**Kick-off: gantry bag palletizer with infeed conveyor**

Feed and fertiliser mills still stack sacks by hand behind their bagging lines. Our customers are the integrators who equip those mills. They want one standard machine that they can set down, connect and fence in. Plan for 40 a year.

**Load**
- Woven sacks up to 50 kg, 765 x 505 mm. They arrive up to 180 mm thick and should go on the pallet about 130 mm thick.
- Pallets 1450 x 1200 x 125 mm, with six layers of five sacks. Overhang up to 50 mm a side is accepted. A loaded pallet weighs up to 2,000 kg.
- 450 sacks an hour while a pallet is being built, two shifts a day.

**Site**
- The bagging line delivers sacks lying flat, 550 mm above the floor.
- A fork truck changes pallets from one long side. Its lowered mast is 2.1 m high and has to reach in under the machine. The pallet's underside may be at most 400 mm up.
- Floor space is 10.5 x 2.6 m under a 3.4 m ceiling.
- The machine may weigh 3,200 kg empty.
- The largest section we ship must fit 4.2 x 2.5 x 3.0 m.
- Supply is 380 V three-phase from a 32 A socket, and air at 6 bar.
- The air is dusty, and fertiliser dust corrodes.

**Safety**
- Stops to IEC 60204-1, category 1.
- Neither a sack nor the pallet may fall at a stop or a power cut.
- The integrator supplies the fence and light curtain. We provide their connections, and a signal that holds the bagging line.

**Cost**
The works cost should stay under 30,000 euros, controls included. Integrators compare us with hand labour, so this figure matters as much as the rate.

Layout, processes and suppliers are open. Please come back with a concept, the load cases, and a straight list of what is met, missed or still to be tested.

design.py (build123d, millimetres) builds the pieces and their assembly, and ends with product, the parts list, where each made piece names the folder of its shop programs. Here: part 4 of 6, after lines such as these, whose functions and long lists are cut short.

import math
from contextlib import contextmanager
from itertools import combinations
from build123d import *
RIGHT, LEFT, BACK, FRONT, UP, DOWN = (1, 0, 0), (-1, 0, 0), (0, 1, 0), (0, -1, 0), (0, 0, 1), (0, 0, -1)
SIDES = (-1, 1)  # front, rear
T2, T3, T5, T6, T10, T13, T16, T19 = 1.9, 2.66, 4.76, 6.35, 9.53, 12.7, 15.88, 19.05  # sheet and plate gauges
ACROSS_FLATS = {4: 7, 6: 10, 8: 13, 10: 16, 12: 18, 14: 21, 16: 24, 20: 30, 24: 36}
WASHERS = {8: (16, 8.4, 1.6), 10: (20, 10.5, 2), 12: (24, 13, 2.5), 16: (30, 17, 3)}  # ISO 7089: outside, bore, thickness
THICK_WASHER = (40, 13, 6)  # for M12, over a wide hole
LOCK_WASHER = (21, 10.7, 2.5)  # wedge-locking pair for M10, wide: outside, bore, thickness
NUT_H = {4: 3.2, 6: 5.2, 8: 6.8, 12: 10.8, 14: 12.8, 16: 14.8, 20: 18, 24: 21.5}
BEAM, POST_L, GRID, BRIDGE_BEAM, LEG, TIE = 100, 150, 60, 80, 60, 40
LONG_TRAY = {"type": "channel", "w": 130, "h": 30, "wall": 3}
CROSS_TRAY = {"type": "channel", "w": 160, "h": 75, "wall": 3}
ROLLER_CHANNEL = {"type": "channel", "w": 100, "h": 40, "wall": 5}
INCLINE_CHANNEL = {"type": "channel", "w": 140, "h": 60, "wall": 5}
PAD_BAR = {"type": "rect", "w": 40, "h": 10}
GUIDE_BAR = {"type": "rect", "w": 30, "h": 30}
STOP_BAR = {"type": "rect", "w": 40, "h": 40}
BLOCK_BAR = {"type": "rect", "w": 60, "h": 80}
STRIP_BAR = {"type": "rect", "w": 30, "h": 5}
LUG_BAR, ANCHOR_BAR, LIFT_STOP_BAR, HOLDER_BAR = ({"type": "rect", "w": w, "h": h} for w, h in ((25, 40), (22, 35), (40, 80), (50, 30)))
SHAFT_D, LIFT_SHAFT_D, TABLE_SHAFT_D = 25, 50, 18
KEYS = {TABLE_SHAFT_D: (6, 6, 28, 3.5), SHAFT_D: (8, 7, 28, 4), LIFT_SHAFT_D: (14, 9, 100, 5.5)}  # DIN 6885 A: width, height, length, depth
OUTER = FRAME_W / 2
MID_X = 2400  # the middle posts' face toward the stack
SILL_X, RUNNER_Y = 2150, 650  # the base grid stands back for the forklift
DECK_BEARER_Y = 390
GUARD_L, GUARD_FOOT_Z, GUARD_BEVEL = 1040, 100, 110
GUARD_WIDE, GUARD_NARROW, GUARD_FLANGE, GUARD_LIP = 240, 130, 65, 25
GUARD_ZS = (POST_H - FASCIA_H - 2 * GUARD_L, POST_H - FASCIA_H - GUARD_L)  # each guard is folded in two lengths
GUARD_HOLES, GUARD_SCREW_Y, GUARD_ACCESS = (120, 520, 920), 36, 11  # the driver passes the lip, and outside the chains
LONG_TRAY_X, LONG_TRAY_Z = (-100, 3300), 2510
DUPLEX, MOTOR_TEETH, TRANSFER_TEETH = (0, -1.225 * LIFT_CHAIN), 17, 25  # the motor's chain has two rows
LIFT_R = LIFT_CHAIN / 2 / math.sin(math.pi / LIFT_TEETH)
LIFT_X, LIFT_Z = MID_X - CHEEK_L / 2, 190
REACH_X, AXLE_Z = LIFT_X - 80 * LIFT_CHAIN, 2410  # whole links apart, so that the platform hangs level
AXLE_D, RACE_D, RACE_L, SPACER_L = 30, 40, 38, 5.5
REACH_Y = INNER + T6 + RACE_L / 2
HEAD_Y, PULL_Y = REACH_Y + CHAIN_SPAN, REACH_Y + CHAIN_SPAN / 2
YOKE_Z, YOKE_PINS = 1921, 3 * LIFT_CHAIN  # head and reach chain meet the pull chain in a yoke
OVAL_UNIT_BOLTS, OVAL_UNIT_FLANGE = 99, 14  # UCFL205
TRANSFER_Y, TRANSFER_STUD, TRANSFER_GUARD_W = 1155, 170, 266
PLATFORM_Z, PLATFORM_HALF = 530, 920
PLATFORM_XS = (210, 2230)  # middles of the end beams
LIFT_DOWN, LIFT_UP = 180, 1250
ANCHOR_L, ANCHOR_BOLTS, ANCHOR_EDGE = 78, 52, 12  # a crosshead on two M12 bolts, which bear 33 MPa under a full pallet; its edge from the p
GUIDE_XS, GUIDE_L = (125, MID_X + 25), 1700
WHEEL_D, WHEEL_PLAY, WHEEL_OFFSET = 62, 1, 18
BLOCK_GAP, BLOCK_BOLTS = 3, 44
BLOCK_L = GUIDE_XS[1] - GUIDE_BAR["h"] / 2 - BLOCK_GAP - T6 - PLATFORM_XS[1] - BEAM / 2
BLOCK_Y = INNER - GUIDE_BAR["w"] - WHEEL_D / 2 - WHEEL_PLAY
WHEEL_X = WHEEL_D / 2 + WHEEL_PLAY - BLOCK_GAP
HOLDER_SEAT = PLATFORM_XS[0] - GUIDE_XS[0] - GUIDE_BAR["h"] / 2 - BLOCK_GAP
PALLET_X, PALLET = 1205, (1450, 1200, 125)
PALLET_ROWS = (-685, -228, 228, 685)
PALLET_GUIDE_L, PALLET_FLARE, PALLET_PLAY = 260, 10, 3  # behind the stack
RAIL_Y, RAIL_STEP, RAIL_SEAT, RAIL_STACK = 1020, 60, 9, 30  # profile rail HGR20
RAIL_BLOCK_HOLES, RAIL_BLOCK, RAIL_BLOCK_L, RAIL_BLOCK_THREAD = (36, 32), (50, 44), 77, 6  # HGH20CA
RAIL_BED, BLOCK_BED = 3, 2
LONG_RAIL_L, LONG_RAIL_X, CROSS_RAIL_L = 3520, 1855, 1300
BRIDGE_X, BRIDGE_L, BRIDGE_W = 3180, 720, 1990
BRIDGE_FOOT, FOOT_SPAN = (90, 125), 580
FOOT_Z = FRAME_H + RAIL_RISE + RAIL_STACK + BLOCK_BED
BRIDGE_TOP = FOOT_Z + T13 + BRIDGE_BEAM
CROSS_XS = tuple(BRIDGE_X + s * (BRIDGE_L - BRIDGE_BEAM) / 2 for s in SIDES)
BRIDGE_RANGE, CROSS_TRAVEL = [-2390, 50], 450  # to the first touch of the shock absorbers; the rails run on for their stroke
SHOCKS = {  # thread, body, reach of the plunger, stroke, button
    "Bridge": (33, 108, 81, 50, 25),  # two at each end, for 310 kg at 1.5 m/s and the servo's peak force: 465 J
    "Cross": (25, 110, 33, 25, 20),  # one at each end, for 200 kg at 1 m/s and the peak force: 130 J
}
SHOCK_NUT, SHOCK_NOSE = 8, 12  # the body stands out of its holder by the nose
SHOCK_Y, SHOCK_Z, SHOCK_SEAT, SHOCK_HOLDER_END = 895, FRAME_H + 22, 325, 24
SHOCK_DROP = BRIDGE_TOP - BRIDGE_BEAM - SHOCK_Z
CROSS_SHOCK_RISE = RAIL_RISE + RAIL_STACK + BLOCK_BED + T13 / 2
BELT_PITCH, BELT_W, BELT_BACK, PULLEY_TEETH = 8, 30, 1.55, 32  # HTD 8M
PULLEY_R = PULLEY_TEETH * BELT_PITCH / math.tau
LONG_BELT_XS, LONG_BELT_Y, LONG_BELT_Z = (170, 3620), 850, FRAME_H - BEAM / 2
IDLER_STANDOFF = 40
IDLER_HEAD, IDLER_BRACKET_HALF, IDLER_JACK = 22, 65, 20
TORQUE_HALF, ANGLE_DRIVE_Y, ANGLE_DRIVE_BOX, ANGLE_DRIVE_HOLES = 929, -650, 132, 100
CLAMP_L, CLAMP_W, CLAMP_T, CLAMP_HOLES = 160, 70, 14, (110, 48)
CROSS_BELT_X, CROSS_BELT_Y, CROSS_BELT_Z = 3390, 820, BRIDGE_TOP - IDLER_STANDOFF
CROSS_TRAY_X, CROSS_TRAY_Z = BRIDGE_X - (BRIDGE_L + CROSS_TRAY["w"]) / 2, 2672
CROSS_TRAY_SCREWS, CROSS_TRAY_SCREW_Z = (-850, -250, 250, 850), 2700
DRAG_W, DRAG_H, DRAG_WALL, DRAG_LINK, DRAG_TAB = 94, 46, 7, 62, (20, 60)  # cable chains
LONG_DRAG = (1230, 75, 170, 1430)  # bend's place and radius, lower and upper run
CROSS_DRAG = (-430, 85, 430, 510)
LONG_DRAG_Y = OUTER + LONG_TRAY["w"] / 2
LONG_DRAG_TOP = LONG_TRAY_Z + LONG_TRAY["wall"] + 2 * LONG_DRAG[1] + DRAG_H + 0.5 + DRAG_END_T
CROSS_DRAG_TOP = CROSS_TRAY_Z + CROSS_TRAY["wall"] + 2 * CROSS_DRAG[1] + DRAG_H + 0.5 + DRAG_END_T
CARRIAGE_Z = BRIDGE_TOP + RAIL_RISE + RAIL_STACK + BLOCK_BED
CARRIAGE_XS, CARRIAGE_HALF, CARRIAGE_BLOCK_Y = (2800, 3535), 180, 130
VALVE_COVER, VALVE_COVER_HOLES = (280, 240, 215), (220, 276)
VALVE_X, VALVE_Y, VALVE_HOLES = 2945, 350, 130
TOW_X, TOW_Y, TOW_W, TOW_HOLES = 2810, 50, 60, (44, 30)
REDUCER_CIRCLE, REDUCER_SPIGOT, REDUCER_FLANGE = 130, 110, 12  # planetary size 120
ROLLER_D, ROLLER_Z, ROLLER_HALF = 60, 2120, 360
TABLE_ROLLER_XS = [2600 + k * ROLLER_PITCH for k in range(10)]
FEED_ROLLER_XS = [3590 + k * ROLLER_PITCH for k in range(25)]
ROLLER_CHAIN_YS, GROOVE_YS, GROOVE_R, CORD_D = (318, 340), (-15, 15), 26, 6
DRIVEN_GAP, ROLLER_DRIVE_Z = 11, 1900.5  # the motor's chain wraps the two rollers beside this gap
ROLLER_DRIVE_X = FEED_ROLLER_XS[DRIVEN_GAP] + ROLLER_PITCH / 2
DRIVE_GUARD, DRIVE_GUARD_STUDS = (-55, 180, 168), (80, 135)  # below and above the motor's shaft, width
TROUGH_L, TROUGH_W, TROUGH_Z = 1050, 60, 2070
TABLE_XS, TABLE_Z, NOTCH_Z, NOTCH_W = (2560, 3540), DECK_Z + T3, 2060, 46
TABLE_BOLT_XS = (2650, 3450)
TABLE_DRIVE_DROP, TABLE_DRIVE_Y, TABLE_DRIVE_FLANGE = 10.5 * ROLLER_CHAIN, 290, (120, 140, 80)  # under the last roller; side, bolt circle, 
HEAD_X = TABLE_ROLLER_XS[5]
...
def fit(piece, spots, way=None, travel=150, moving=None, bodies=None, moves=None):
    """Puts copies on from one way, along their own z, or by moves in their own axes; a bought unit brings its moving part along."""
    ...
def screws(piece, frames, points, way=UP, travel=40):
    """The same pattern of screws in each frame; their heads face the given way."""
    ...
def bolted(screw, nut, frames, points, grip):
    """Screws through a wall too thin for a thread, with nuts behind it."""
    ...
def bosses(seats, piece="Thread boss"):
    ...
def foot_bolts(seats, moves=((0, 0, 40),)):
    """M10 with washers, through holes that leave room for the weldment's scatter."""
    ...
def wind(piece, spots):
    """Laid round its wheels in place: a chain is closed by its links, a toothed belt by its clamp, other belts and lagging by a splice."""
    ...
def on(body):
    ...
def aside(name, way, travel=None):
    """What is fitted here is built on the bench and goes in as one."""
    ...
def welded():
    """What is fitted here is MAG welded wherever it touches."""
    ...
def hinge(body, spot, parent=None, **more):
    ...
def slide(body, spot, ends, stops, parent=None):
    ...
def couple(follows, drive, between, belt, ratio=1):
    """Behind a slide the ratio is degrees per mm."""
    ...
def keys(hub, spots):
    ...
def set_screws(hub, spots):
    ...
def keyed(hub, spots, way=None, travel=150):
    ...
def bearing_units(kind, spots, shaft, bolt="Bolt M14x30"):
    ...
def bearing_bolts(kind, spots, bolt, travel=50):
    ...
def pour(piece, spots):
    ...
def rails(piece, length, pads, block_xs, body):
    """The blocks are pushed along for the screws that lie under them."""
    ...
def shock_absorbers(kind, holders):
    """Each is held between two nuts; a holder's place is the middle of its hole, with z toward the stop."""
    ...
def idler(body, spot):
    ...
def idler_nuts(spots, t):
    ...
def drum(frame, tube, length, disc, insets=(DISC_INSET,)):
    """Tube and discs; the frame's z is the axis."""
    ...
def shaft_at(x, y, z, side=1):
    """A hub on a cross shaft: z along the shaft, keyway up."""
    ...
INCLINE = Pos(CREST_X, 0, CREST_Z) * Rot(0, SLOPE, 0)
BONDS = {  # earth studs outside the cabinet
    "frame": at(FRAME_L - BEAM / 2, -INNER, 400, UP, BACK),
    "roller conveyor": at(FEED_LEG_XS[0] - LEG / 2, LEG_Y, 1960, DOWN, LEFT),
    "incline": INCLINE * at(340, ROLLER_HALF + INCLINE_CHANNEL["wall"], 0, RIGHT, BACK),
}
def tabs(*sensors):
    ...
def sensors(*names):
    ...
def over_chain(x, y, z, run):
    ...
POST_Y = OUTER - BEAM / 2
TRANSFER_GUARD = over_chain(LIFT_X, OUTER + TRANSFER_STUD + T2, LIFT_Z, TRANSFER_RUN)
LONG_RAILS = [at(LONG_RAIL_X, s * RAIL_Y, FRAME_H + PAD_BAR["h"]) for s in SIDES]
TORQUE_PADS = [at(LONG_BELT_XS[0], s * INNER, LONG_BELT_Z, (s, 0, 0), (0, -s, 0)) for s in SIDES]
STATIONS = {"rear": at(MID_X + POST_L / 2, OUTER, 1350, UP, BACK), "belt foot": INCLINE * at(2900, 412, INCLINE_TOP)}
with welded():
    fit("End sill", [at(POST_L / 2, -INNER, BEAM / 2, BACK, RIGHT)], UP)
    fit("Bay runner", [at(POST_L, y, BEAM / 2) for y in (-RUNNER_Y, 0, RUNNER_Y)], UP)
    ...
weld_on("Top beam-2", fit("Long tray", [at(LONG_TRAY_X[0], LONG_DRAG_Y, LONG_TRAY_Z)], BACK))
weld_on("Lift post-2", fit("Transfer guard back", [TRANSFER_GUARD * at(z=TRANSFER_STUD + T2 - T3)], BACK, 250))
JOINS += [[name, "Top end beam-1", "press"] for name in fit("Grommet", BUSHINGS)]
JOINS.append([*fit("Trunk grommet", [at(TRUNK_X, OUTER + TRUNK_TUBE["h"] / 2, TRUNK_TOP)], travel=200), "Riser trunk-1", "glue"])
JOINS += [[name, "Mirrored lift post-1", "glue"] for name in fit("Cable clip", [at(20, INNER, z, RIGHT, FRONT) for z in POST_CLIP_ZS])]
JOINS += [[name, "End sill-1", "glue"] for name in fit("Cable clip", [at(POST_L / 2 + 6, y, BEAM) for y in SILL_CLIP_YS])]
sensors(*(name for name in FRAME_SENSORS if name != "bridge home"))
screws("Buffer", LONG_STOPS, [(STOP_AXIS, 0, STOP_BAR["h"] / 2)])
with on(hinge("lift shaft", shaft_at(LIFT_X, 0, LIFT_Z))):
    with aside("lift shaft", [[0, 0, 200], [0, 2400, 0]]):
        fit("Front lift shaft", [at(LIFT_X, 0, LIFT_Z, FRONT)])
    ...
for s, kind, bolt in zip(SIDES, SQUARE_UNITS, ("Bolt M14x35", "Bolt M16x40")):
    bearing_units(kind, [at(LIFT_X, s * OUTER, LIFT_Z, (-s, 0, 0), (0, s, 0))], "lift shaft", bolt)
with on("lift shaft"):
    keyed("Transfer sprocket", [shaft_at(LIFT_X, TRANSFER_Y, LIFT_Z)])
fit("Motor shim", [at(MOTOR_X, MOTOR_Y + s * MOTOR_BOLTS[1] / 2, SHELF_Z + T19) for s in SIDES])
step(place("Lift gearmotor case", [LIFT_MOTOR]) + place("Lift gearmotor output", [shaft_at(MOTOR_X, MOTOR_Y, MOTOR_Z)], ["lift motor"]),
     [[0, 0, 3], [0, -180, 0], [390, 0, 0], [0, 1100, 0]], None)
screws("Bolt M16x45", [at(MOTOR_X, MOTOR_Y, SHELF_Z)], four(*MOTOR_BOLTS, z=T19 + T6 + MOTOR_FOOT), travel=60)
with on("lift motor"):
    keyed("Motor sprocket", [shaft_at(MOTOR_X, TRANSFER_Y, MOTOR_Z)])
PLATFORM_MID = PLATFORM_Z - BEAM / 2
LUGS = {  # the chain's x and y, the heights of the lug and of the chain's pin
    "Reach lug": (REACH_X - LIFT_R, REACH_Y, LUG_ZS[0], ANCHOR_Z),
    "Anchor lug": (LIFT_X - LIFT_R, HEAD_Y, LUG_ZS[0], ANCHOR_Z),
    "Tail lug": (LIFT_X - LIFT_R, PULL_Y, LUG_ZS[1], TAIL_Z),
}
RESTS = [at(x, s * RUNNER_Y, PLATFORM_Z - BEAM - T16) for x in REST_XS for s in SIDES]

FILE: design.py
with on("lift"):
    with aside("platform", FRONT, 2400):
        with welded():
            fit("Platform beam", [at(PLATFORM_XS[0] + BEAM / 2, s * RUNNER_Y, PLATFORM_MID) for s in SIDES])
            BEARERS = fit("Pallet bearer", [at(PALLET_X + x, BEAM / 2 - RUNNER_Y, PLATFORM_MID, BACK) for x in PALLET_ROWS])
            ends = [at(x, -PLATFORM_HALF, PLATFORM_MID, BACK, up) for x, up in zip(PLATFORM_XS, (UP, LEFT))]
            fit("Platform end beam", ends, UP)
            for end in ends:
                fit("Beam sleeve", [end * at(*p, UP, RIGHT) for p in four(2 * BLOCK_Y, BLOCK_BOLTS, PLATFORM_HALF, 0, -BEAM / 2)], way_of(end))
            fit("Hanger plate", [at(x, s * PLATFORM_HALF, PLATFORM_Z, (-s, 0, 0), (0, s, 0)) for x in PLATFORM_XS for s in SIDES])
            fit("Rest pad", RESTS, DOWN)
            for piece, (x, _, z, _) in LUGS.items():
                for s in SIDES:
                    fit(piece, [at(*p, (0, s, 0)) for p in pair(ANCHOR_BOLTS, x, s * (PLATFORM_HALF + T19), z)], (0, s, 0))
            for s in SIDES:  # a back stop and a flared side guide at each rear corner of the pallet
                corner = at(PALLET_X + s * (PALLET[0] / 2 + PALLET_PLAY), PALLET[1] / 2 + PALLET_PLAY, PLATFORM_Z + STOP_BAR["h"] / 2)
                fit("Pallet guide", [corner * at(-s * 30, STOP_BAR["w"] / 2, 0, (-s, 0, 0)), corner * Rot(0, 0, s * PALLET_FLARE) * at(s * STOP_BAR["w"] / 2, 80, 0, FRONT)])
        with aside("rests", DOWN, 60):
            REST_FEET = fit("Rest foot", RESTS)
            screws("Nut M20", RESTS, [(0, 0, -NUT_H[20])], travel=60)
    for x, z, e in zip(GUIDE_XS, (PLATFORM_Z - BEAM - BLOCK_BAR["h"] / 2, PLATFORM_MID), (1, -1)):
        for s, side in zip(SIDES, ("front", "rear")):
            corner = f"{side} {'left' if e > 0 else 'right'}"
            holder = at(x + e * (GUIDE_BAR["h"] / 2 + BLOCK_GAP), s * BLOCK_Y, z, (e, 0, 0))
            wheels = [holder * at(0, 0, WHEEL_OFFSET, UP, LEFT), holder * shaft_at(WHEEL_X, s * e * BLOCK_BAR["w"] / 2, -WHEEL_OFFSET, s * e)]
            with aside(f"{corner} holder", (0, -s, 0), 150):
                fit("Wheel holder", [holder])
                fit("Guide roller stud", wheels, travel=40, moving="Guide roller", bodies=[hinge(f"{corner} {kind} roller", spot) for kind, spot in zip(("side", "end"), wheels)])
            # Each holder is set to its bar within the wide sleeves, with the platform at the frame's narrowest place, and then clamped.
            if e > 0:
                clamped = holder * at(HOLDER_SEAT, 0, BLOCK_BAR["h"] / 2 + BEAM)
            else:
                fit("Holder shim", [holder * at(BLOCK_L, 0, 0, UP, RIGHT)], UP)
                clamped = holder * at(BLOCK_L + T6 + BEAM, 0, 0, UP, RIGHT)
            screws("Thick washer", [clamped], pair(BLOCK_BOLTS))
            screws("Bolt M12x130, thread lock", [clamped], pair(BLOCK_BOLTS, z=THICK_WASHER[2]), travel=150)
    # The upper anchors' bolts level the platform by 20 each way; those of the tails take up 63 of slack, more than a pair of links. Nuts lock them to the anchor.
    for x, y, z, pin in LUGS.values():
        toward = UP if pin > z else DOWN
        for s in SIDES:
            anchor = at(x, s * y, pin, RIGHT, toward)
            with aside(f"chain anchor {len(PLACES.get('Chain anchor', ())) + 1}", toward, 60):
                fit("Chain anchor", [anchor * at(-ANCHOR_L / 2, 0, ANCHOR_EDGE - ANCHOR_BAR["h"] / 2)])
                screws("Washer M12", [anchor], pair(ANCHOR_BOLTS, z=ANCHOR_EDGE))
                screws("Bolt M12x130, class 10.9", [anchor], pair(ANCHOR_BOLTS, z=ANCHOR_EDGE + WASHERS[12][2]), travel=150)
                screws("Nut M12", [anchor], pair(ANCHOR_BOLTS, z=ANCHOR_EDGE - ANCHOR_BAR["h"]), DOWN, 110)
slide("lift", at(PALLET_X, 0, PLATFORM_Z), [-LIFT_DOWN, LIFT_UP], [(REST_FEET[0], "Bay runner-1"), ("Hanger plate-3", "Lift stop-1")])

# ---------------------------------------------------------------- head sprockets, chains, guards
for k, (s, side) in enumerate(zip(SIDES, ("front", "rear"))):
    seats = {f"{side} reach sprocket": (REACH_X, REACH_Y), f"{side} return sprocket": (LIFT_X, REACH_Y), f"{side} head sprocket": (LIFT_X, HEAD_Y)}
    sprockets = []
    for body, (x, y) in seats.items():
        seat = shaft_at(x, s * y, AXLE_Z)
        sprockets.append(fit("Head sprocket race", [seat], DOWN, 200, "Head sprocket", [hinge(body, seat)])[0][1])
    fit("Long spacer", [shaft_at(REACH_X, s * (REACH_Y + RACE_L / 2), AXLE_Z, s)], DOWN)
    fit("Short spacer", [shaft_at(LIFT_X, s * (y + RACE_L / 2), AXLE_Z, s) for y in (REACH_Y, HEAD_Y)], DOWN)
    axles = [shaft_at(x, s * OUTER, AXLE_Z, -s) for x in (REACH_X, LIFT_X)]
    fit("Sprocket axle", axles, (0, s, 0))
    screws("Nut M24, thread lock", axles, [(0, 0, BEAM)])
    yoke = fit("Chain yoke", [across(LIFT_X + LIFT_R, s * PULL_Y, YOKE_Z, T16)], moves=[(0, 0, -30), (-200 * s, 0, 0), (0, 0, -600), (0, 900, 0)])[0]
    for x, bay, upper, lower in ((POST_L, 1, "Narrow guard", f"{side.title()} foot guard"), (MID_X, -1, "Wide guard", "Wide guard")):
        for piece, z in zip((lower, upper), GUARD_ZS):
            rising = "foot" in piece or bay == -s
            guard = at(x, s * POST_Y, z + GUARD_L * (not rising), UP if rising else DOWN, (bay, 0, 0))
            step(place(piece, [guard]), [[0, (GUARD_FLANGE + 1) * s, 0], [0, 0, 60], [0, 300 * s, 0]], None)
            screws(LOCKED_M6, [guard], [(hole, s * way_of(guard, BACK)[1] * GUARD_SCREW_Y, T2) for hole in GUARD_HOLES], travel=400)
    chains = wind(f"{side.title()} lift chains", [upright(0, s * PULL_Y, 0, 0)])[0]
    JOINS.append([yoke, chains, "linked"])
    for anchor in (f"Chain anchor-{k + n}" for n in (1, 3, 5)):
        couple("lift shaft", "lift", [LIFT_SPROCKETS[k], anchor], chains, math.degrees(1 / LIFT_R))
    for body, wheel in zip(seats, sprockets):
        couple(body, "lift shaft", [wheel, LIFT_SPROCKETS[k]], chains)
wind("Transfer chain", [upright(LIFT_X, TRANSFER_Y, LIFT_Z, 0)])
couple("lift motor", "lift shaft", ["Motor sprocket-1", "Transfer sprocket-1"], "Transfer chain-1", TRANSFER_TEETH / MOTOR_TEETH)
fit("Transfer guard", [TRANSFER_GUARD], BACK, 200)
screws(SHORT_M8, [TRANSFER_GUARD], [(x, 0, 0) for x in TRANSFER_STUDS], DOWN)

# ---------------------------------------------------------------- bridge drive
rails("Long rail", LONG_RAIL_L, LONG_RAILS, [BRIDGE_X - LONG_RAIL_X + s * FOOT_SPAN / 2 for s in SIDES], "bridge")
TORQUE_AXIS = shaft_at(LONG_BELT_XS[0], 0, LONG_BELT_Z)
BRIDGE_MOTOR = at(LONG_BELT_XS[0], ANGLE_DRIVE_Y, LONG_BELT_Z, DOWN, FRONT)
TORQUE_BEARINGS = [pad * at(z=T19) for pad in TORQUE_PADS]
with aside("torque shaft", [[0, 0, 150], [90, 0, 0], [0, 0, 400]]):
    with on(hinge("torque shaft", TORQUE_AXIS)):
        fit("Front torque shaft", [at(LONG_BELT_XS[0], 0, LONG_BELT_Z, FRONT)])
        key_seats = [TORQUE_AXIS * at(SHAFT_D / 2 - KEYS[SHAFT_D][3], 0, z, UP, RIGHT) for z in HUBS["Torque coupling"][2]]
        fit("Key 8", key_seats[:1])
        fit("Torque coupling", [TORQUE_AXIS])
        with aside("rear torque shaft", BACK, 150):
            fit("Rear torque shaft", [at(LONG_BELT_XS[0], 0, LONG_BELT_Z, BACK)])
            fit("Key 8", key_seats[1:])
        set_screws("Torque coupling", [TORQUE_AXIS])
        hollow = [BRIDGE_MOTOR * at(along=LEFT)]
        keys("Bridge gearmotor output", hollow)
        step(place("Bridge gearmotor case", [BRIDGE_MOTOR], ["frame"]) + place("Bridge gearmotor output", hollow), FRONT, 400)
        set_screws("Bridge gearmotor output", hollow)
        LONG_PULLEYS = [keyed("Belt pulley", [shaft_at(LONG_BELT_XS[0], s * LONG_BELT_Y, LONG_BELT_Z, -s)], (0, s, 0), 200)[0] for s in SIDES]
    for s, spot in zip(SIDES, TORQUE_BEARINGS):
        fit("Oval bearing housing", [spot], (0, s, 0), moving="Oval bearing ring", bodies=["torque shaft"])
bearing_bolts("Oval", TORQUE_BEARINGS, "Bolt M14x30", 35)
screws(LOCKED_M8, [BRIDGE_MOTOR], four(ANGLE_DRIVE_HOLES, ANGLE_DRIVE_HOLES, z=-T10), DOWN, 100)
with on("torque shaft"):
    screws("Set screw M6x6, thread lock", TORQUE_BEARINGS, [(0, SHAFT_D / 2 + 6, RINGS["Oval bearing ring"][2])], BACK)
LONG_IDLERS = [shaft_at(LONG_BELT_XS[1], s * LONG_BELT_Y, LONG_BELT_Z, -s) for s in SIDES]
LONG_IDLER_NAMES = [idler(f"{side} idler", spot) for side, spot in zip(("front", "rear"), LONG_IDLERS)]
idler_nuts(LONG_IDLERS, T6)
for s, side in zip(SIDES, ("front", "rear")):
    jack = at(LONG_BELT_XS[1], s * (LONG_BELT_Y + IDLER_STANDOFF + IDLER_JACK), LONG_BELT_Z, UP, LEFT)
    with aside(f"{side} idler jack", [[-65, 0, 0], [0, 0, 300]]):
        fit("Bolt M8x80", [jack * at(z=ACROSS_FLATS[16] / 2 + 80)])
        fit("Nut M8", [jack * at(z=IDLER_BRACKET_HALF)], RIGHT, 80)
sensors("bridge home")


def cable_chain(piece, spot, layout):
    fit(piece, [spot], UP, 300)
    bolted(LONG_M6, "Nut M6", [spot], [(layout[2] + DRAG_TAB[0], s * DRAG_TAB[1] / 2, 5) for s in SIDES], 5 + LONG_TRAY["wall"])


def carrier_end(spot, screw, t):
    fit("Carrier end bracket", [spot], DOWN, 100)
    screws(screw, [spot], [(0, s * DRAG_TAB[1] / 2, t) for s in SIDES])


cable_chain("Long cable carrier", at(LONG_DRAG[0], LONG_DRAG_Y, LONG_TRAY_Z + LONG_TRAY["wall"]), LONG_DRAG)

# ---------------------------------------------------------------- bridge
BRIDGE_MID, BRIDGE_Y = BRIDGE_TOP - BRIDGE_BEAM / 2, (BRIDGE_W - BRIDGE_BEAM) / 2
FEET = [at(BRIDGE_X + e * FOOT_SPAN / 2, s * RAIL_Y, FOOT_Z, (-s, 0, 0)) for s in SIDES for e in SIDES]
DOGS = [at(BRIDGE_X, s * LONG_BELT_Y, LONG_BELT_Z + PULLEY_R + BELT_BACK, (s, 0, 0)) for s in SIDES]
UNDER_BELT = [(0, 0, -6), (0, -160, 0)]
CROSS_RAILS = [at(x, 0, BRIDGE_TOP + PAD_BAR["h"], BACK) for x in CROSS_XS]
BRIDGE_HOLDERS = [at(BRIDGE_X + e * (SHOCK_SEAT - HOLDER_BAR["h"] / 2), s * SHOCK_Y, SHOCK_Z, DOWN, (e, 0, 0)) for s in SIDES for e in SIDES]
CROSS_HOLDER_Y = CROSS_TRAVEL + CARRIAGE_HALF + SHOCKS["Cross"][2] + SHOCK_NOSE + HOLDER_BAR["h"] / 2
CROSS_HOLDERS = [at(CROSS_XS[1], s * CROSS_HOLDER_Y, BRIDGE_TOP + CROSS_SHOCK_RISE, UP, (0, -s, 0)) for s in SIDES]
CROSS_MOTOR, CROSS_IDLER = at(CROSS_BELT_X, CROSS_BELT_Y, BRIDGE_TOP + T10, BACK), at(CROSS_BELT_X, -CROSS_BELT_Y, CROSS_BELT_Z, RIGHT, DOWN)
CROSS_JACK = at(CROSS_BELT_X, ACROSS_FLATS[16] / 2 - CROSS_BELT_Y, BRIDGE_TOP + T10 + JACK_AXIS, UP, BACK)  # a bolt pushes the idler's nut, and tensions the belt
TRAY_SEATS = facing(LEFT, [(CROSS_TRAY_X + CROSS_TRAY["w"] / 2, y, CROSS_TRAY_SCREW_Z) for y in CROSS_TRAY_SCREWS])
with on("bridge"):
    BEDDINGS = pour("Block bedding", [foot * at(z=-BLOCK_BED) for foot in FEET])
    with aside("bridge", UP, 400):
        with welded():
            fit("Bridge tray beam", [at(CROSS_XS[0], BRIDGE_Y, BRIDGE_MID, FRONT)])
            bosses(TRAY_SEATS, "Bridge boss")
            fit("Bridge end beam", [at(x, s * BRIDGE_Y, BRIDGE_MID, (-s, 0, 0)) for x, s in zip(CROSS_XS, SIDES)])
            fit("Bridge beam", [at(CROSS_XS[1], -BRIDGE_Y, BRIDGE_MID, BACK)])
            FOOT_NAMES = fit("Bridge foot", FEET, DOWN)
            fit("Bridge dog", DOGS, DOWN)
            fit("Cross rail pad", CROSS_RAILS)
            fit("Bridge shock holder", [holder * at(-SHOCK_DROP) for holder in BRIDGE_HOLDERS], DOWN)
            fit("Cross shock holder", [holder * at(-CROSS_SHOCK_RISE) for holder in CROSS_HOLDERS], UP)
            fit("Servo plate", [at(CROSS_BELT_X, CROSS_BELT_Y, BRIDGE_TOP)])
            fit("Idler plate", [at(CROSS_BELT_X, -CROSS_BELT_Y, BRIDGE_TOP + T10, RIGHT, DOWN)], UP)
            fit("Idler lug", [CROSS_JACK * at(-JACK_AXIS, 0, JACK_GAP + GUIDE_BAR["h"] / 2)], UP)
            tabs("cross home", "cross limit")
        with aside("cross tray", LEFT, 100):
            tow = at(CROSS_TRAY_X - CROSS_TRAY["w"] / 2, LONG_DRAG_Y, LONG_DRAG_TOP, BACK)
            with welded():
                fit("Cross tray", [at(CROSS_TRAY_X, T3 - BRIDGE_W / 2, CROSS_TRAY_Z, BACK)])
                fit("Tray end", [upright(CROSS_TRAY_X, (T3 - BRIDGE_W) / 2, CROSS_TRAY_Z, T3)])
                fit("Bridge tow arm", [tow], LEFT)
            carrier_end(tow * at(y=TOW_W / 2, along=BACK), "Screw M6x12, thread lock", T3)
        for piece, rise in (("Lock washer", 0), ("Bolt M10x25", LOCK_WASHER[2])):
            screws(piece, TRAY_SEATS, [(0, 0, CROSS_TRAY["wall"] + rise)])
        rails("Cross rail", CROSS_RAIL_L, CROSS_RAILS, [s * CARRIAGE_BLOCK_Y for s in SIDES], "cross")
        sensors("cross home", "cross limit")
        BRIDGE_SHOCKS, CROSS_SHOCKS = shock_absorbers("Bridge", BRIDGE_HOLDERS), shock_absorbers("Cross", CROSS_HOLDERS)
        fit("Cross gearmotor case", [CROSS_MOTOR], moving="Cross gearmotor output", bodies=[hinge("cross pulley", CROSS_MOTOR)])
        screws(LOCKED_M8, [CROSS_MOTOR], circle(REDUCER_CIRCLE, 4, REDUCER_FLANGE, 45))
        with on("cross pulley"):
            CROSS_PULLEY = keyed("Belt pulley", [at(CROSS_BELT_X, CROSS_BELT_Y, CROSS_BELT_Z, BACK)], DOWN)[0]
        CROSS_IDLER_NAME = idler("cross idler", CROSS_IDLER)
        idler_nuts([CROSS_IDLER], T10)
        with aside("cross idler jack", [[0, 70, 0], [0, 0, 200]]):
            fit("Bolt M12x80", [CROSS_JACK * at(z=80)])
            fit("Nut M12", [CROSS_JACK * at(z=JACK_GAP + GUIDE_BAR["h"])], FRONT, 80)
        cable_chain("Cross cable carrier", at(CROSS_TRAY_X, CROSS_DRAG[0], CROSS_TRAY_Z + CROSS_TRAY["wall"], BACK), CROSS_DRAG)
    JOINS += [[bedding, foot, "glue"] for bedding, foot in zip(BEDDINGS, FOOT_NAMES)]
    screws("Screw M5x20, thread lock", FEET, four(*RAIL_BLOCK_HOLES, z=T13))
LONG_BELTS = wind("Bridge belt", [upright(BRIDGE_X, s * LONG_BELT_Y, LONG_BELT_Z, BELT_W) for s in SIDES])
with on("bridge"):
    LONG_CLAMPS = fit("Belt clamp", DOGS, moves=UNDER_BELT)
    screws("Washer M8", DOGS, four(*CLAMP_HOLES, z=T6))
    screws(LOCKED_M8, DOGS, four(*CLAMP_HOLES, z=T6 + WASHERS[8][2]))
slide("bridge", at(BRIDGE_X, 0, FOOT_Z, BACK, RIGHT), BRIDGE_RANGE, zip(BRIDGE_SHOCKS, ("Shock stop-1", "Shock stop-2")))
for side, pulley, wheel, clamp, belt in zip(("front", "rear"), LONG_PULLEYS, LONG_IDLER_NAMES, LONG_CLAMPS, LONG_BELTS):
    couple("torque shaft", "bridge", [pulley, clamp], belt, math.degrees(1 / PULLEY_R))
    couple(f"{side} idler", "torque shaft", [wheel, pulley], belt, 1 if side == "front" else -1)

# ---------------------------------------------------------------- cross carriage and turn unit
CARRIAGE_TOP = CARRIAGE_Z + T13
CROSS_DOG = at(CROSS_BELT_X - PULLEY_R - BELT_BACK, 0, CROSS_BELT_Z, FRONT, LEFT)
FLANGE, RING, HEAD = at(HEAD_X, 0, FLANGE_Z), at(HEAD_X, 0, RING_Z), at(HEAD_X, 0, HEAD_Z)
TURN_MOTOR, VALVES, TOW = FLANGE * at(z=FLANGE_T + SPIGOT, along=BACK), at(VALVE_X, VALVE_Y, CARRIAGE_TOP), at(TOW_X, TOW_Y, CARRIAGE_TOP, BACK)
with on("cross"):
    JOINS += [[name, "Cross plate-1", "glue"] for name in pour("Block bedding", [at(x, s * CARRIAGE_BLOCK_Y, CARRIAGE_Z - BLOCK_BED, BACK) for x in CROSS_XS for s in SIDES])]
    with aside("cross carriage", UP, 500):
        with welded():
            fit("Cross plate", [at(HEAD_X, 0, CARRIAGE_Z)])
            fit("Cross dog", [CROSS_DOG], DOWN)
        with aside("turn unit", DOWN, 200):
            output = FLANGE * at(z=FLANGE_T + SPIGOT)
            step(place("Turn gearmotor case", [TURN_MOTOR]) + place("Turn gearmotor output", [output], [hinge("turn", HEAD, range=TURN_RANGE)]), UP, 150)
            fit("Long key", [output * at(SHAFT_D / 2 - KEYS[SHAFT_D][3], 0, TURN_KEY, UP, RIGHT)], travel=20, bodies=["turn"])
            fit("Turn flange", [FLANGE], DOWN)
            screws("Screw M8x25, thread lock", [TURN_MOTOR], circle(REDUCER_CIRCLE, 4, REDUCER_FLANGE, 45))
            fit("Turn housing", [FLANGE * at(z=FLANGE_T)], UP, 350)
            stop_seat, *seats = circle(HOUSING_CIRCLE, 6)
            screws("Screw M8x45, thread lock", [FLANGE], seats, DOWN, 60)
            screws("Stop sleeve", [FLANGE], [stop_seat], DOWN)
            screws("Screw M8x65, thread lock", [FLANGE * at(z=-TURN_STOP)], [stop_seat], DOWN, 80)
            fit("Turn bearing outer ring", [RING], DOWN, moving="Turn bearing inner ring", bodies=["turn"])
            screws("Screw M5x25, thread lock", [RING], circle(RING_CIRCLES[1], 10, RING_SINK), DOWN)
            with on("turn"):
                fit("Turn hub", [HEAD], DOWN)
                screws("Screw M5x25, thread lock", [HEAD], circle(RING_CIRCLES[0], 10, COUNTERBORE), DOWN)
                fit("Set screw M8x8, thread lock", [HEAD * at(*polar(SHAFT_D / 2 + 8, angle, HUB_SCREW_Z), UP, polar(1, angle)) for angle in HUB_SCREW_ANGLES], travel=100)
        screws("Screw M8x25, thread lock", [at(HEAD_X, 0, CARRIAGE_TOP)], circle(HOUSING_CIRCLE, 6))
    screws("Screw M5x20, thread lock", [at(x, s * CARRIAGE_BLOCK_Y, CARRIAGE_TOP, BACK) for x in CROSS_XS for s in SIDES], four(*RAIL_BLOCK_HOLES))
    with aside("cross tow arm", UP, 150):
        fit("Cross tow arm", [TOW])
        carrier_end(at(CROSS_TRAY_X, TOW_Y, CROSS_DRAG_TOP, BACK), LONG_M6, T6)
    screws(LONG_M6, [TOW], pair(TOW_HOLES[1], y=-TOW_HOLES[0], z=T6))
    fit("Valve bank", [VALVES])
    screws(LOCKED_M6, [VALVES], pair(VALVE_HOLES, z=3))
    with aside("valve cover", UP, 150), welded():
        for s in SIDES:
            fit("Valve cover half", [VALVES * at(along=(-s, 0, 0))], (0, s, 0))
        fit("Valve cover end", [VALVES * at(s * VALVE_COVER[0] / 2, 0, 0, (0, s, 0), (s, 0, 0)) for s in SIDES])
    screws(LOCKED_M6, [VALVES], four(*VALVE_COVER_HOLES, z=T2))
with on("bridge"):
    wind("Cross belt", [at(CROSS_BELT_X, 0, CROSS_BELT_Z - BELT_W / 2, BACK)])
with on("cross"):
    CROSS_CLAMP = fit("Belt clamp", [CROSS_DOG], moves=UNDER_BELT)[0]
    screws(LOCKED_M8, [CROSS_DOG], four(*CLAMP_HOLES, z=T6))
slide("cross", at(HEAD_X, 0, CARRIAGE_Z, RIGHT, BACK), [-CROSS_TRAVEL, CROSS_TRAVEL], [("Cross plate-1", name) for name in CROSS_SHOCKS], "bridge")
couple("cross pulley", "cross", [CROSS_PULLEY, CROSS_CLAMP], "Cross belt-1", -math.degrees(1 / PULLEY_R))
couple("cross idler", "cross pulley", [CROSS_IDLER_NAME, CROSS_PULLEY], "Cross belt-1", -1)


# ---------------------------------------------------------------- table and roller conveyor
def rollers(piece, xs, bodies, wall):
    spots = [shaft_at(x, 0, ROLLER_Z) for x in xs]
    units = fit(piece + " axle", spots, UP, 100, piece, [hinge(body, spot) for body, spot in zip(bodies, spots)])
    for s in SIDES:
        screws(LOCKED_M8, spots, [(0, 0, s * (ROLLER_HALF + wall))], (0, 0, s))
    return [unit[1] for unit in units]


def legs(piece, xs, ties):
    fit(piece, [at(x, s * LEG_Y, T6, UP, RIGHT) for x in xs for s in SIDES], DOWN)
    fit("Leg foot", [at(x, s * LEG_Y) for x in xs for s in SIDES], DOWN)
    fit("Leg tie", [at(x, LEG / 2 - LEG_Y, z, BACK) for x in xs for z in ties], LEFT)


TABLE_LUGS = [at(x, s * DECK_BEARER_Y, TABLE_Z, (0, s, 0)) for x in TABLE_BOLT_XS for s in SIDES]
TABLE_BODIES = [f"table roller {k + 1}" for k in range(len(TABLE_ROLLER_XS))]
FEED_BODIES = [f"feed roller {k + 1}" for k in range(len(FEED_ROLLER_XS))]
with aside("table", [[-1800, 0, 0], [0, -1600, 0]]):
    with welded():
        fit("Table side", [upright(TABLE_XS[0], s * (ROLLER_HALF + T6 / 2), TABLE_Z, T6) for s in SIDES], UP)
        fit("Table front", [across(TABLE_XS[0] + T6 / 2, 0, TABLE_Z, T6)], LEFT)
        fit("Table back", [across(TABLE_XS[1] - T6 / 2, 0, TABLE_Z, T6)])
        fit("Table drive plate", [upright(TABLE_ROLLER_XS[-1], TABLE_DRIVE_Y + T10 / 2, ROLLER_Z - TABLE_DRIVE_DROP, T10)], UP)
        fit("Table lug", TABLE_LUGS, DOWN)
        tabs("table")
foot_bolts([lug * at(z=T6) for lug in TABLE_LUGS])

ROLLER_MOTOR = at(ROLLER_DRIVE_X, ROLLER_HALF + T16, ROLLER_DRIVE_Z, RIGHT, BACK)
ROLLER_GUARD = at(ROLLER_DRIVE_X, ROLLER_HALF - INCLINE_STUD - T2, ROLLER_DRIVE_Z, UP, BACK)
with aside("roller conveyor", RIGHT, 400):
    with welded():
        for s, side in zip(SIDES, ("Front", "Rear")):
            fit(f"{side} conveyor side", [at(FEED_XS[0], s * ROLLER_HALF, FEED_Z, RIGHT, (0, s, 0))], UP)
        fit("Leg cap", [at(x, s * LEG_Y, FEED_UNDER - T5) for x in FEED_LEG_XS for s in SIDES], DOWN)
        legs("Conveyor leg", FEED_LEG_XS, (FEED_TIE_Z,))
        fit("Leg beam", [at(x, LEG / 2 - LEG_Y, LEG_BEAM_Z, BACK) for x in FEED_LEG_XS], LEFT)
        fit("Conveyor stay", [at(FEED_LEG_XS[0] - LEG / 2, s * STAY_SPAN / 2, LEG_BEAM_Z, LEFT) for s in SIDES], LEFT)
        fit("Conveyor drive plate", [upright(ROLLER_DRIVE_X, ROLLER_HALF + T16 / 2, ROLLER_DRIVE_Z, T16)], DOWN)
        fit("Earth stud", [BONDS["roller conveyor"]])
        fit("Guard standoff", [ROLLER_GUARD * at(x, 0, INCLINE_STUD + T2, DOWN, RIGHT) for x in DRIVE_GUARD_STUDS], FRONT)
        fit("Chain trough", [at(*p) for p in pair(TROUGH_L + DRIVE_GUARD[2] + 3, ROLLER_DRIVE_X, ROLLER_HALF - TROUGH_W, TROUGH_Z)])
    fit("Roller gearmotor case", [ROLLER_MOTOR], moving="Roller gearmotor output", bodies=[hinge("roller drive", ROLLER_MOTOR)])
    screws("Screw M8x120, thread lock", [ROLLER_MOTOR], four(WORM_HOLES, WORM_HOLES, z=WORM_W), travel=140)
    with on("roller drive"):
        keyed("Roller drive sprocket", [at(ROLLER_DRIVE_X, ROLLER_CHAIN_YS[DRIVEN_GAP % 2], ROLLER_DRIVE_Z, RIGHT, FRONT)])
    FEED_ROLLERS = rollers("Feed roller", FEED_ROLLER_XS, FEED_BODIES, ROLLER_CHANNEL["wall"])
fit("Bolt M16x30", [at(TABLE_XS[1] - T6, s * STAY_SPAN / 2, LEG_BEAM_Z, UP, LEFT) for s in SIDES], moves=[(0, 0, 60), (150, 0, 0), (0, 0, 1400)])
# The table has a motor of its own: it holds one sack for the claws while the roller conveyor brings up the next.
TABLE_MOTOR = shaft_at(TABLE_ROLLER_XS[-1], TABLE_DRIVE_Y, ROLLER_Z - TABLE_DRIVE_DROP, -1)
TABLE_SPROCKET = shaft_at(TABLE_ROLLER_XS[-1], ROLLER_CHAIN_YS[0], ROLLER_Z - TABLE_DRIVE_DROP)
with aside("table motor", [[0, -80, 0], [-100, 0, 0], [0, 0, 300]]):
    fit("Table gearmotor case", [TABLE_MOTOR], moving="Table gearmotor output", bodies=[hinge("table drive", TABLE_SPROCKET)])
    with on("table drive"):
        keyed("Table sprocket", [TABLE_SPROCKET])

step(place(LOCKED_M8, [TABLE_MOTOR * at(*p) for p in circle(TABLE_DRIVE_FLANGE[1], 4, REDUCER_FLANGE, 45)]), [[0, -400, 0], [0, 0, 350]], None)
TABLE_ROLLERS = rollers("Table roller", TABLE_ROLLER_XS[:-1], TABLE_BODIES, T6) + rollers("Link roller", TABLE_ROLLER_XS[-1:], TABLE_BODIES[-1:], T6)
sensors("table")
couple(TABLE_BODIES[-1], "table drive", [TABLE_ROLLERS[-1], "Table sprocket-1"], *wind("Table chain", [upright(TABLE_ROLLER_XS[-1], ROLLER_CHAIN_YS[0], ROLLER_Z, 0)]))
for k in reversed(range(len(TABLE_ROLLERS) - 1)):
    couple(*TABLE_BODIES[k:k + 2], TABLE_ROLLERS[k:k + 2], *wind("Table belt", [upright(TABLE_ROLLER_XS[k], GROOVE_YS[k % 2], ROLLER_Z, 0)]))
# The conveyor's drive spreads from the motor to both ends, roller by roller.
LINE = list(zip(FEED_BODIES, FEED_ROLLERS))
LINKS = [wind("Chain loop" if k != DRIVEN_GAP else "Roller drive chain", [upright(x, ROLLER_CHAIN_YS[k % 2], ROLLER_Z, 0)])[0] for k, x in enumerate(FEED_ROLLER_XS[:-1])]
fit("Roller drive guard", [ROLLER_GUARD], moves=[(0, 0, -100), (-300, 0, 0)])
screws(SHORT_M8, [ROLLER_GUARD], [(x, 0, 0) for x in DRIVE_GUARD_STUDS], DOWN)
for body, roller in LINE[DRIVEN_GAP:DRIVEN_GAP + 2]:
    couple(body, "roller drive", [roller, "Roller drive sprocket-1"], LINKS[DRIVEN_GAP])
for gap in [*range(DRIVEN_GAP - 1, -1, -1), *range(DRIVEN_GAP + 1, len(LINKS))]:
    (body, roller), (driver, wheel) = LINE[gap:gap + 2][::1 if gap < DRIVEN_GAP else -1]
    couple(body, driver, [roller, wheel], LINKS[gap])
for s in SIDES:
    low, high = (at(guide[0], s * FEED_BOLT_Y, FEED_TOP, (-s, 0, 0)) for guide in (LOW_GUIDE, HIGH_GUIDE))
    fit("Low side guide", [low])
    with aside(f"side guide {s + 2}", UP, 150), welded():
        fit("High side guide" if s < 0 else "Mirrored high side guide", [high])
        flare = at(HIGH_GUIDE[0] + HIGH_GUIDE[1] / 2 - FLARE_L, s * (SIDE_GUIDE_Y + T3), FEED_TOP + T3, (FLARE_L, s * (FLARE_Y - SIDE_GUIDE_Y), 0))
        fit("Guide flare", [flare * upright(0, -s * T3 / 2, 0, T3)], UP)
        fit("Guide rib", [at(p[0] - s * T5 / 2, s * (SIDE_GUIDE_Y + T3), FEED_TOP + T3, (0, s, 0), (s, 0, 0)) for x in RIB_XS for p in pair(RIB_SPAN, x)], (0, s, 0))
        fit("Guide stiffener", [at(x - (RIB_SPAN - T5) / 2, s * (SIDE_GUIDE_Y + T3 + STRIP_BAR["w"] / 2), FEED_TOP + 100) for x in RIB_XS], (0, s, 0))
    for spot, guide in ((low, LOW_GUIDE), (high, HIGH_GUIDE)):
        bolted(SHORT_M8, "Nut M8", [spot], pair(guide[1] - 2 * SIDE_GUIDE_END, z=T3), T3 + ROLLER_CHANNEL["wall"])

# ---------------------------------------------------------------- flattener
def jacks(name, spots):
    """Adjusting bolts with their jam nuts; each can go 54 further in."""
    for side, spot in zip(("front", "rear"), spots):
        with aside(f"{side} {name}", [way_of(spot, (0, 0, 70)), way_of(spot, (200, 0, 0))]):
            screws("Bolt M12x120", [spot], [(0, 0, 120 - JACK_GAP - GUIDE_BAR["h"] / 2)])
            fit("Nut M12", [spot * at(z=GUIDE_BAR["h"] / 2)], way_of(spot, DOWN), 80)


PRESS_FEET = [at(x, s * FEED_BOLT_Y, FEED_TOP, (-s, 0, 0)) for x in PRESS_XS for s in SIDES]
PRESS_LUGS = [at(PRESS_XS[1], s * (LEG_Y - LEG / 2), PRESS_PIVOT_Z + PRESS_HEEL[1], (0, -s, 0), RIGHT) for s in SIDES]
PRESS_PIVOT, PRESS_AXIS = shaft_at(PRESS_XS[1], 0, PRESS_PIVOT_Z), at(PRESS_X, 0, PRESS_Z, RIGHT, BACK)
PRESS_MOTOR = PRESS_AXIS * at(z=PRESS_ARM_Y + PRESS_STUD)
with aside("flattener", UP, 600):
    with welded():
        fit("Flattener foot", PRESS_FEET)
        for piece, x in zip(("Flattener post", "Pivot post"), PRESS_XS):
            fit(piece, [at(x, s * LEG_Y, FEED_TOP + T6, UP, RIGHT) for s in SIDES], UP)
        fit("Post sleeve", [at(PRESS_XS[1], s * LEG_Y - LEG / 2, PRESS_PIVOT_Z, BACK) for s in SIDES], BACK)
        fit("Post cap", [at(x, s * LEG_Y, PRESS_TOP - T5) for x in PRESS_XS for s in SIDES])
        fit("Flattener beam", [at(PRESS_XS[0] + LEG / 2, s * LEG_Y, PRESS_TOP - 6 - LEG / 2) for s in SIDES])
        fit("Portal tie", [at(x, LEG / 2 - LEG_Y, PRESS_TOP - 6 - LEG / 2, BACK) for x in PRESS_XS])
        fit("Jack lug", PRESS_LUGS, DOWN)
        tabs("flattener")
    sensors("flattener")
    jacks("gap bolt", [lug * at(JACK_AXIS) for lug in PRESS_LUGS])
    with on(hinge("flattener swing", PRESS_PIVOT, range=[0, PRESS_SWING])), aside("flattener swing", [[-60, 0, 0], [-700, 0, 0]]):
        with welded():
            fit("Pivot sleeve", [PRESS_PIVOT * at(z=-SLEEVE_L / 2, along=UP, up=RIGHT)])
            for s in SIDES:
                fit("Flattener arm", [upright(PRESS_XS[1], s * (PRESS_ARM_Y - T16 / 2), PRESS_PIVOT_Z, T16)], (0, s, 0))
        bushes = fit("Pivot bush", [shaft_at(PRESS_XS[1], s * SLEEVE_L / 2, PRESS_PIVOT_Z, s) for s in SIDES])
        JOINS += [[bush, "Pivot sleeve-1", "press"] for bush in bushes]
        fit("Pivot bar", [PRESS_PIVOT * at(z=LEG / 2 - LEG_Y, along=UP, up=RIGHT)], BACK, 800, bodies=["frame"])
    fit("Bolt M12x80", [shaft_at(PRESS_XS[1], s * (LEG_Y + LEG / 2), PRESS_PIVOT_Z, s) for s in SIDES])
    with on("flattener swing"):
        fit("Torque standoff", [PRESS_MOTOR * at(*p, UP, RIGHT) for p in pair(WORM_HOLES, 0, -WORM_HOLES / 2, -PRESS_STUD)], BACK)
        screws("Screw M8x25, thread lock", [PRESS_MOTOR], pair(WORM_HOLES, 0, -WORM_HOLES / 2, -PRESS_STUD - T16), DOWN, 100)
        with on(hinge("flattener drum", PRESS_AXIS)), aside("flattener drum", [[0, 0, -100], [sum(PRESS_XS) / 2 - PRESS_X, 0, 0], [0, 0, -600]]), welded():
            drum(PRESS_AXIS, "Flattener drum", PRESS_DRUM_L, "Flattener disc")
            fit("Flattener shaft", [PRESS_AXIS * at(z=PRESS_SHAFT_YS[0], along=UP, up=RIGHT)], BACK, 1000)
        bearing_units("Oval", [at(PRESS_X, s * PRESS_ARM_Y, PRESS_Z, (-s, 0, 0), (0, s, 0)) for s in SIDES], "flattener drum")
        with on("flattener drum"):
            keys("Flattener gearmotor output", [PRESS_MOTOR])
        fit("Flattener gearmotor case", [PRESS_MOTOR], moving="Flattener gearmotor output", bodies=["flattener drum"])
        screws("Screw M8x120, thread lock", [PRESS_MOTOR], pair(WORM_HOLES, y=-WORM_HOLES / 2, z=WORM_W), travel=140)
        with on("flattener drum"):
            set_screws("Flattener gearmotor output", [PRESS_MOTOR])
fit(LOCKED_M8, [foot * at(*p) for foot in PRESS_FEET for p in pair(PRESS_FOOT_BOLTS, z=T6)], moves=[(0, 0, 30), (0, -200, 0), (0, 0, 30)])
screws("Nut M8", PRESS_FEET, pair(PRESS_FOOT_BOLTS, z=-ROLLER_CHANNEL["wall"]), DOWN, 20)
# The gap bolts set the drum 80 to 200 over the rollers. The swing is listed from the 122 at which they stand
STOPS.append({"joint": "flattener swing", "at": 0, "between": ["Flattener arm-1", "Bolt M12x120-1"]})

# ---------------------------------------------------------------- incline
INCLINE_UP = way_of(INCLINE)
WEB_Y = ROLLER_HALF + INCLINE_CHANNEL["wall"]
TAKE_UP_LUGS = [INCLINE * at(INCLINE_L - TAKE_UP_L - JACK_GAP - GUIDE_BAR["h"] / 2, s * WEB_Y, 0, (0, s, 0), LEFT) for s in SIDES]
ROD_HOLDERS = [INCLINE * at(x, s * GUIDE_CLAMP_Y, INCLINE_TOP, UP, BACK) for x in GUIDE_CLAMP_XS for s in SIDES]
PORTAL_FEET = [INCLINE * at(sum(PORTAL_XS) / 2, s * INCLINE_BOLT_Y, INCLINE_TOP, (-s, 0, 0)) for s in SIDES]
INCLINE_MOTOR = at(*point_of(INCLINE, (INCLINE_DRIVE[0], INCLINE_FACE_Y - WORM_W, INCLINE_DRIVE[1])), RIGHT, BACK)
INCLINE_GUARD = INCLINE * over_chain(0, LEG_Y + LEG / 2 + INCLINE_STUD + T2, 0, INCLINE_DRIVE)
with aside("incline", RIGHT, 400):
    with welded():
        for s, side in zip(SIDES, ("Front", "Rear")):
            fit(f"{side} incline side", [INCLINE * at(INCLINE_SIDE[0], s * ROLLER_HALF, 0, RIGHT, (0, s, 0))])
        fit("Bed tie", [INCLINE * at(x, -ROLLER_HALF, INCLINE_TOP - TIE / 2, BACK) for x in BED_TIES])
        fit("Bed tie", [INCLINE * at(NIP_BAR[0], -ROLLER_HALF, NIP_BAR[1], BACK)], way_of(INCLINE, DOWN))
        for k in range(2):
            fit("Slider bed", [INCLINE * at(BED_START + k * BED_L, 0, INCLINE_TOP)])
        for size, (x, ties) in INCLINE_LEGS.items():
            legs(f"{size} leg", [x], ties)
        for s in SIDES:
            start = (INCLINE_LEGS["Tall"][0] + s * (LEG + STRIP_BAR["h"]) / 2, s * LEG_Y, CROSS_BRACE_ZS[0])
            fit("Cross brace", [at(*start, (0, -2 * s * LEG_Y, CROSS_BRACE_ZS[1] - CROSS_BRACE_ZS[0]), (s, 0, 0))])
        fit("Splice plate", [upright(FEED_XS[1], s * (ROLLER_HALF - T10 / 2), SPLICE_Z, T10) for s in SIDES], LEFT)
        fit("Take-up lug", TAKE_UP_LUGS, travel=60)
        fit("Rod holder", ROD_HOLDERS, INCLINE_UP)
        tabs("belt foot")
        fit("Station pad", [STATIONS["belt foot"]])
        fit("Earth stud", [BONDS["incline"]])
    sensors("belt foot")
    for body, x, e, rear_stub in (("head drum", 0, 1, "Drive stub"), ("tail drum", INCLINE_L, -1, "Drum stub")):
        cheeks = [INCLINE * at(x, s * WEB_Y, 0, (e, 0, 0), (0, s, 0)) for s in SIDES]
        with aside(body, way_of(INCLINE, (-e, 0, 0)), 350):
            with on(hinge(body, INCLINE * shaft_at(x, 0, 0))):
                with welded():
                    drum(INCLINE * shaft_at(x, 0, 0), "Drum tube", DRUM_L, "Drum disc", (INNER_DISC, DISC_INSET))
                    for s, stub in zip(SIDES, ("Drum stub", rear_stub)):
                        fit(stub, [INCLINE * at(x, s * STUB_Y, 0, (0, s, 0))], (0, s, 0), 300)
                JOINS.append([*wind("Drum lagging", [INCLINE * shaft_at(x, 0, 0)]), f"Drum tube-{len(PLACES['Drum tube'])}", "glue"])
            fit("Take-up plate", cheeks)
            bearing_units("Oval", [cheek * at(z=T19) for cheek in cheeks], body)
        for piece, rise in (("Washer M12", 0), ("Bolt M12x40, thread lock", WASHERS[12][2])):
            screws(piece, cheeks, [(bolt, 0, T19 + rise) for bolt in TAKE_UP_BOLTS], travel=50)
        for cheek in cheeks:
            nuts = place("Nut M12", [cheek * at(bolt, 0, -INCLINE_CHANNEL["wall"], up=DOWN) for bolt in TAKE_UP_BOLTS])
            step(nuts, [way_of(cheek, (0, 0, -30)), way_of(cheek, (150, 0, 0)), way_of(INCLINE, (0, 0, -250))], None)
    jacks("take-up bolt", [lug * at(JACK_AXIS) for lug in TAKE_UP_LUGS])
for s in SIDES:
    screws(SHORT_M8, [at(FEED_XS[1], s * WEB_Y, SPLICE_Z)], [(x, 0, 0) for x in SPLICE_BOLTS], (0, s, 0), 100)
wind("Incline belt", [INCLINE * upright(0, 0, 0, 0)])
with aside("motor portal", INCLINE_UP, 300):
    with welded():
        fit("Portal foot", PORTAL_FEET)
        fit("Portal post", [INCLINE * at(x, s * LEG_Y, INCLINE_TOP + T6, UP, RIGHT) for x in PORTAL_XS for s in SIDES], INCLINE_UP)
        fit("Post cap", [INCLINE * at(x, s * LEG_Y, PORTAL_TOP - T5) for x in PORTAL_XS for s in SIDES])
        fit("Portal beam", [INCLINE * at(PORTAL_XS[0] + LEG / 2, s * LEG_Y, PORTAL_TOP - 6 - LEG / 2) for s in SIDES])
        fit("Portal tie", [INCLINE * at(x, LEG / 2 - LEG_Y, PORTAL_TOP - 6 - LEG / 2, BACK) for x in PORTAL_XS])
        fit("Incline drive plate", [INCLINE_MOTOR * at(z=WORM_W + T13, up=DOWN)], UP, 200)
        fit("Incline standoff", [INCLINE_GUARD * at(x, 0, INCLINE_STUD + T2, DOWN, RIGHT) for x in INCLINE_STUDS], BACK)
    hinge("incline drive", INCLINE_MOTOR)
    step(place("Incline gearmotor case", [INCLINE_MOTOR]) + place("Incline gearmotor output", [INCLINE_MOTOR * at(z=WORM_W, up=DOWN)], ["incline drive"]), FRONT, 200)
    screws("Screw M8x120, thread lock", [INCLINE_MOTOR], four(WORM_HOLES, WORM_HOLES), DOWN, 140)
screws(LOCKED_M8, PORTAL_FEET, pair(PORTAL_FOOT_BOLTS, z=T6))
fit("Nut M8", [foot * at(*p, up=DOWN) for foot in PORTAL_FEET for p in pair(PORTAL_FOOT_BOLTS, z=-INCLINE_CHANNEL["wall"])], moves=[(0, 0, 15), (0, 200, 0)])
with on("incline drive"):
    keyed("Incline sprocket", [INCLINE_MOTOR * at(z=WORM_W + INCLINE_CHAIN_Y - INCLINE_FACE_Y)])
with on("head drum"):
    keyed("Incline sprocket", [INCLINE * shaft_at(0, INCLINE_CHAIN_Y, 0)])
wind("Incline chain", [INCLINE * upright(0, INCLINE_CHAIN_Y, 0, 0)])
couple("head drum", "incline drive", ["Incline sprocket-2", "Incline sprocket-1"], "Incline chain-1")
couple("tail drum", "head drum", ["Drum lagging-2", "Drum lagging-1"], "Incline belt-1")
fit("Incline guard", [INCLINE_GUARD], BACK)
screws(SHORT_M8, [INCLINE_GUARD], [(x, 0, 0) for x in INCLINE_STUDS], DOWN)
for s, side in zip(SIDES, ("front", "rear")):
    with aside(f"{side} foot guide", (0, -s, 0), 250), welded():
        fit("Foot guide", [INCLINE * at(FOOT_GUIDE_X, s * FOOT_GUIDE_Y, INCLINE_TOP + FOOT_GUIDE_GAP, (-s, 0, 0))])
        for piece, x in zip(("Long guide rod", "Short guide rod"), GUIDE_CLAMP_XS):
            fit(piece, [INCLINE * at(x, s * (FOOT_GUIDE_Y + T3), INCLINE_TOP + GUIDE_ROD_Z, (0, s, 0))], (0, s, 0))
screws(LOCKED_M8, ROD_HOLDERS, [(GUIDE_ROD_Z + ROD_BAR["d"] / 2 + 20, 0, 0)], RIGHT)

# ---------------------------------------------------------------- gripper
HALVES = {"front": HEAD * at(along=LEFT), "rear": HEAD}
CYLINDERS = {side: half * at(LEVER_X, CLAW_Y + STROKE / 2 - CYLINDER_PINS, LEVER_RISE - CLAW_DROP, BACK) for side, half in HALVES.items()}
HOLD_DOWNS = {side: half * at(0, HOLD_Y, HOLD_Z) for side, half in HALVES.items()}
STOP_FACE = HALVES["front"] * across(HEAD_L / 2 + T10, 0, 0, 0)


def pivot(spot, x, screw, fork):
    """The nut seats on the screw's shoulder, and leaves the fork free. The narrow fork has a washer under the head too."""
    half, length, sides = fork[0] / 2, fork[3], SIDES if fork == ROD_FORK else SIDES[:1]
    head = half + PIN_WASHER * (len(sides) - 1)
    for s in sides:
        screws(screw.replace("screw", "washer"), [spot], [(x, s * half, 0)], (0, s, 0), 20)
    screws(screw, [spot], [(x, head, 0)], BACK, 75)
    screws("Pivot nut", [spot], [(x, head - length, 0)], FRONT, 25)


def clevis_bush(spot, x, eye):
    JOINS.append([*screws("Clevis bush", [spot], [(x, 0, 0)], BACK), eye, "press"])


with on("turn"):
    with aside("gripper", [[0, 0, -10], [-1800, 0, 0], [0, 0, 600]]):
        with welded():
            fit("Gripper plate", [HEAD * at(z=-T10)])
            fit("Gripper end", [half * across((HEAD_L + T10) / 2, 0, 0, T10) for half in HALVES.values()])
            fit("Cylinder lug", [spot * upright(0, 0, 0, T19) for spot in CYLINDERS.values()], DOWN)
            for half in HALVES.values():
                fit("Hold-down bracket", [half * upright(0, (HEAD_WAIST[1] + T10) / 2, HOLD_Z, T10)], way_of(half, BACK))
            fit("Turn stop", [HEAD * at(*polar(HOUSING_CIRCLE / 2, -end - s * TURN_OVERRUN), UP, RIGHT) for s, end in zip(SIDES, TURN_RANGE)], UP)
        for k, (side, half) in enumerate(HALVES.items(), 1):
            clevis_bush(CYLINDERS[side], 0, f"Cylinder lug-{k}")
            axis = half * at(0, CLAW_Y, -CLAW_DROP, BACK, RIGHT)
            claw, spot = hinge(f"{side} claw", axis, range=[0, CLAW_SWING]), CYLINDERS[side]
            with on(hinge(f"{side} barrel", spot * at(up=BACK), range=[-2.7, 0])):
                cylinder = fit("Cylinder barrel", [spot], moving="Cylinder rod", bodies=[f"{side} cylinder"], moves=[(0, 0, -150), (0, -500, 0)])[0]
                slide(f"{side} cylinder", spot * at(along=BACK, up=RIGHT), [-STROKE, 0], [cylinder, cylinder])
                pivot(spot, 0, "Rear pivot screw", REAR_FORK)
            with on(claw), aside(claw, DOWN, 200):
                with welded():
                    fit("Claw shaft", [axis * at(z=-CLAW_SHAFT_L / 2, along=UP, up=RIGHT)])
                    fit("Claw lever", [axis * at(z=LEVER_X - T16 / 2, along=(STROKE / 2, LEVER_RISE, 0))], travel=400)
                    for way, xs in ((UP, TINE_XS[-1:]), (DOWN, TINE_XS[:-1])):
                        fit("Tine", [axis * at(z=x - T13 / 2) for x in xs], way_of(axis, way), 720)
                clevis_bush(spot, CYLINDER_PINS, f"Claw lever-{k}")
            seats = [axis * at(z=s * (HEAD_L / 2 + T10), along=polar(s, -CLAW_BEARING_LEAN), up=(0, 0, s)) for s in SIDES]
            bearing_units("Oval", seats, claw, "Bolt M14x40, thread lock")
            for seat in seats:
                step(place("Nut M14", [seat * nut for nut in facing(DOWN, pair(OVAL_UNIT_BOLTS, z=-T10))]), [[-17 * way_of(seat)[0], 0, 0], [0, 0, -300]], None)
            with on(f"{side} cylinder"):
                pivot(spot, CYLINDER_PINS, "Pivot screw", ROD_FORK)
            LOOPS.append({"between": [f"{side} cylinder", claw], "at": point_of(spot, (CYLINDER_PINS, 0, 0)), "axis": list(RIGHT)})
        hold_down = fit("Hold-down cylinder", list(HOLD_DOWNS.values()), travel=200, moving="Hold-down rod", bodies=["hold-down"] * 2)[0]
        slide("hold-down", HOLD_DOWNS["front"] * at(up=DOWN), [0, HOLD_STROKE], [hold_down, hold_down])
        screws("Screw M5x50, thread lock", HOLD_DOWNS.values(), [(x, HOLD_BODY[1] / 2, z) for x, z, _ in four(*HOLD_HOLES)], BACK, 70)
        with on("hold-down"):
            fit("Hold-down plate", [HEAD * at(z=HOLD_Z - T3, along=BACK)], moves=[(0, 0, -70), (0, 800, 0)])
            screws("Button screw M6x10", HOLD_DOWNS.values(), pair(HOLD_SCREWS, z=-T3), DOWN)
    screws("Screw M8x25, thread lock", [HEAD], circle(HUB_CIRCLE, 6, -T10, 30), DOWN, 240)
    fit("Sack stop", [STOP_FACE])
    screws(SHORT_M8, [STOP_FACE], [(*p, T5) for p in SACK_STOP_SCREWS])


# ---------------------------------------------------------------- cabinet
def earth(studs):
    fit("Earth lug", [stud * at(z=2) for stud in studs], travel=400)
    fit("Nut M6", [stud * at(z=3) for stud in studs], travel=400)


def earth_and_clamp(k, sheet):
    earth([EARTH_STUDS[k]])
    JOINS.append([*fit("Cable clamp", [LOOM_CLAMPS[k]], moves=[(0, 0, 60), (-400, 0, 0)]), sheet, "glue"])


DOOR_FACE, PANEL_FACE = upright(CABINET_X, -OUTER, DOOR_Z, 0), upright(CABINET_X, PANEL_Y, PANEL_Z, 0)
FAN, SWITCH, VENT, INLET = (at(CABINET_X + CABINET[0] / 2, CABINET_BACK - depth, CABINET_Z + height, BACK, RIGHT) for height, depth in (FAN_AT, SWITCH_AT, VENT_AT, INLET_AT))
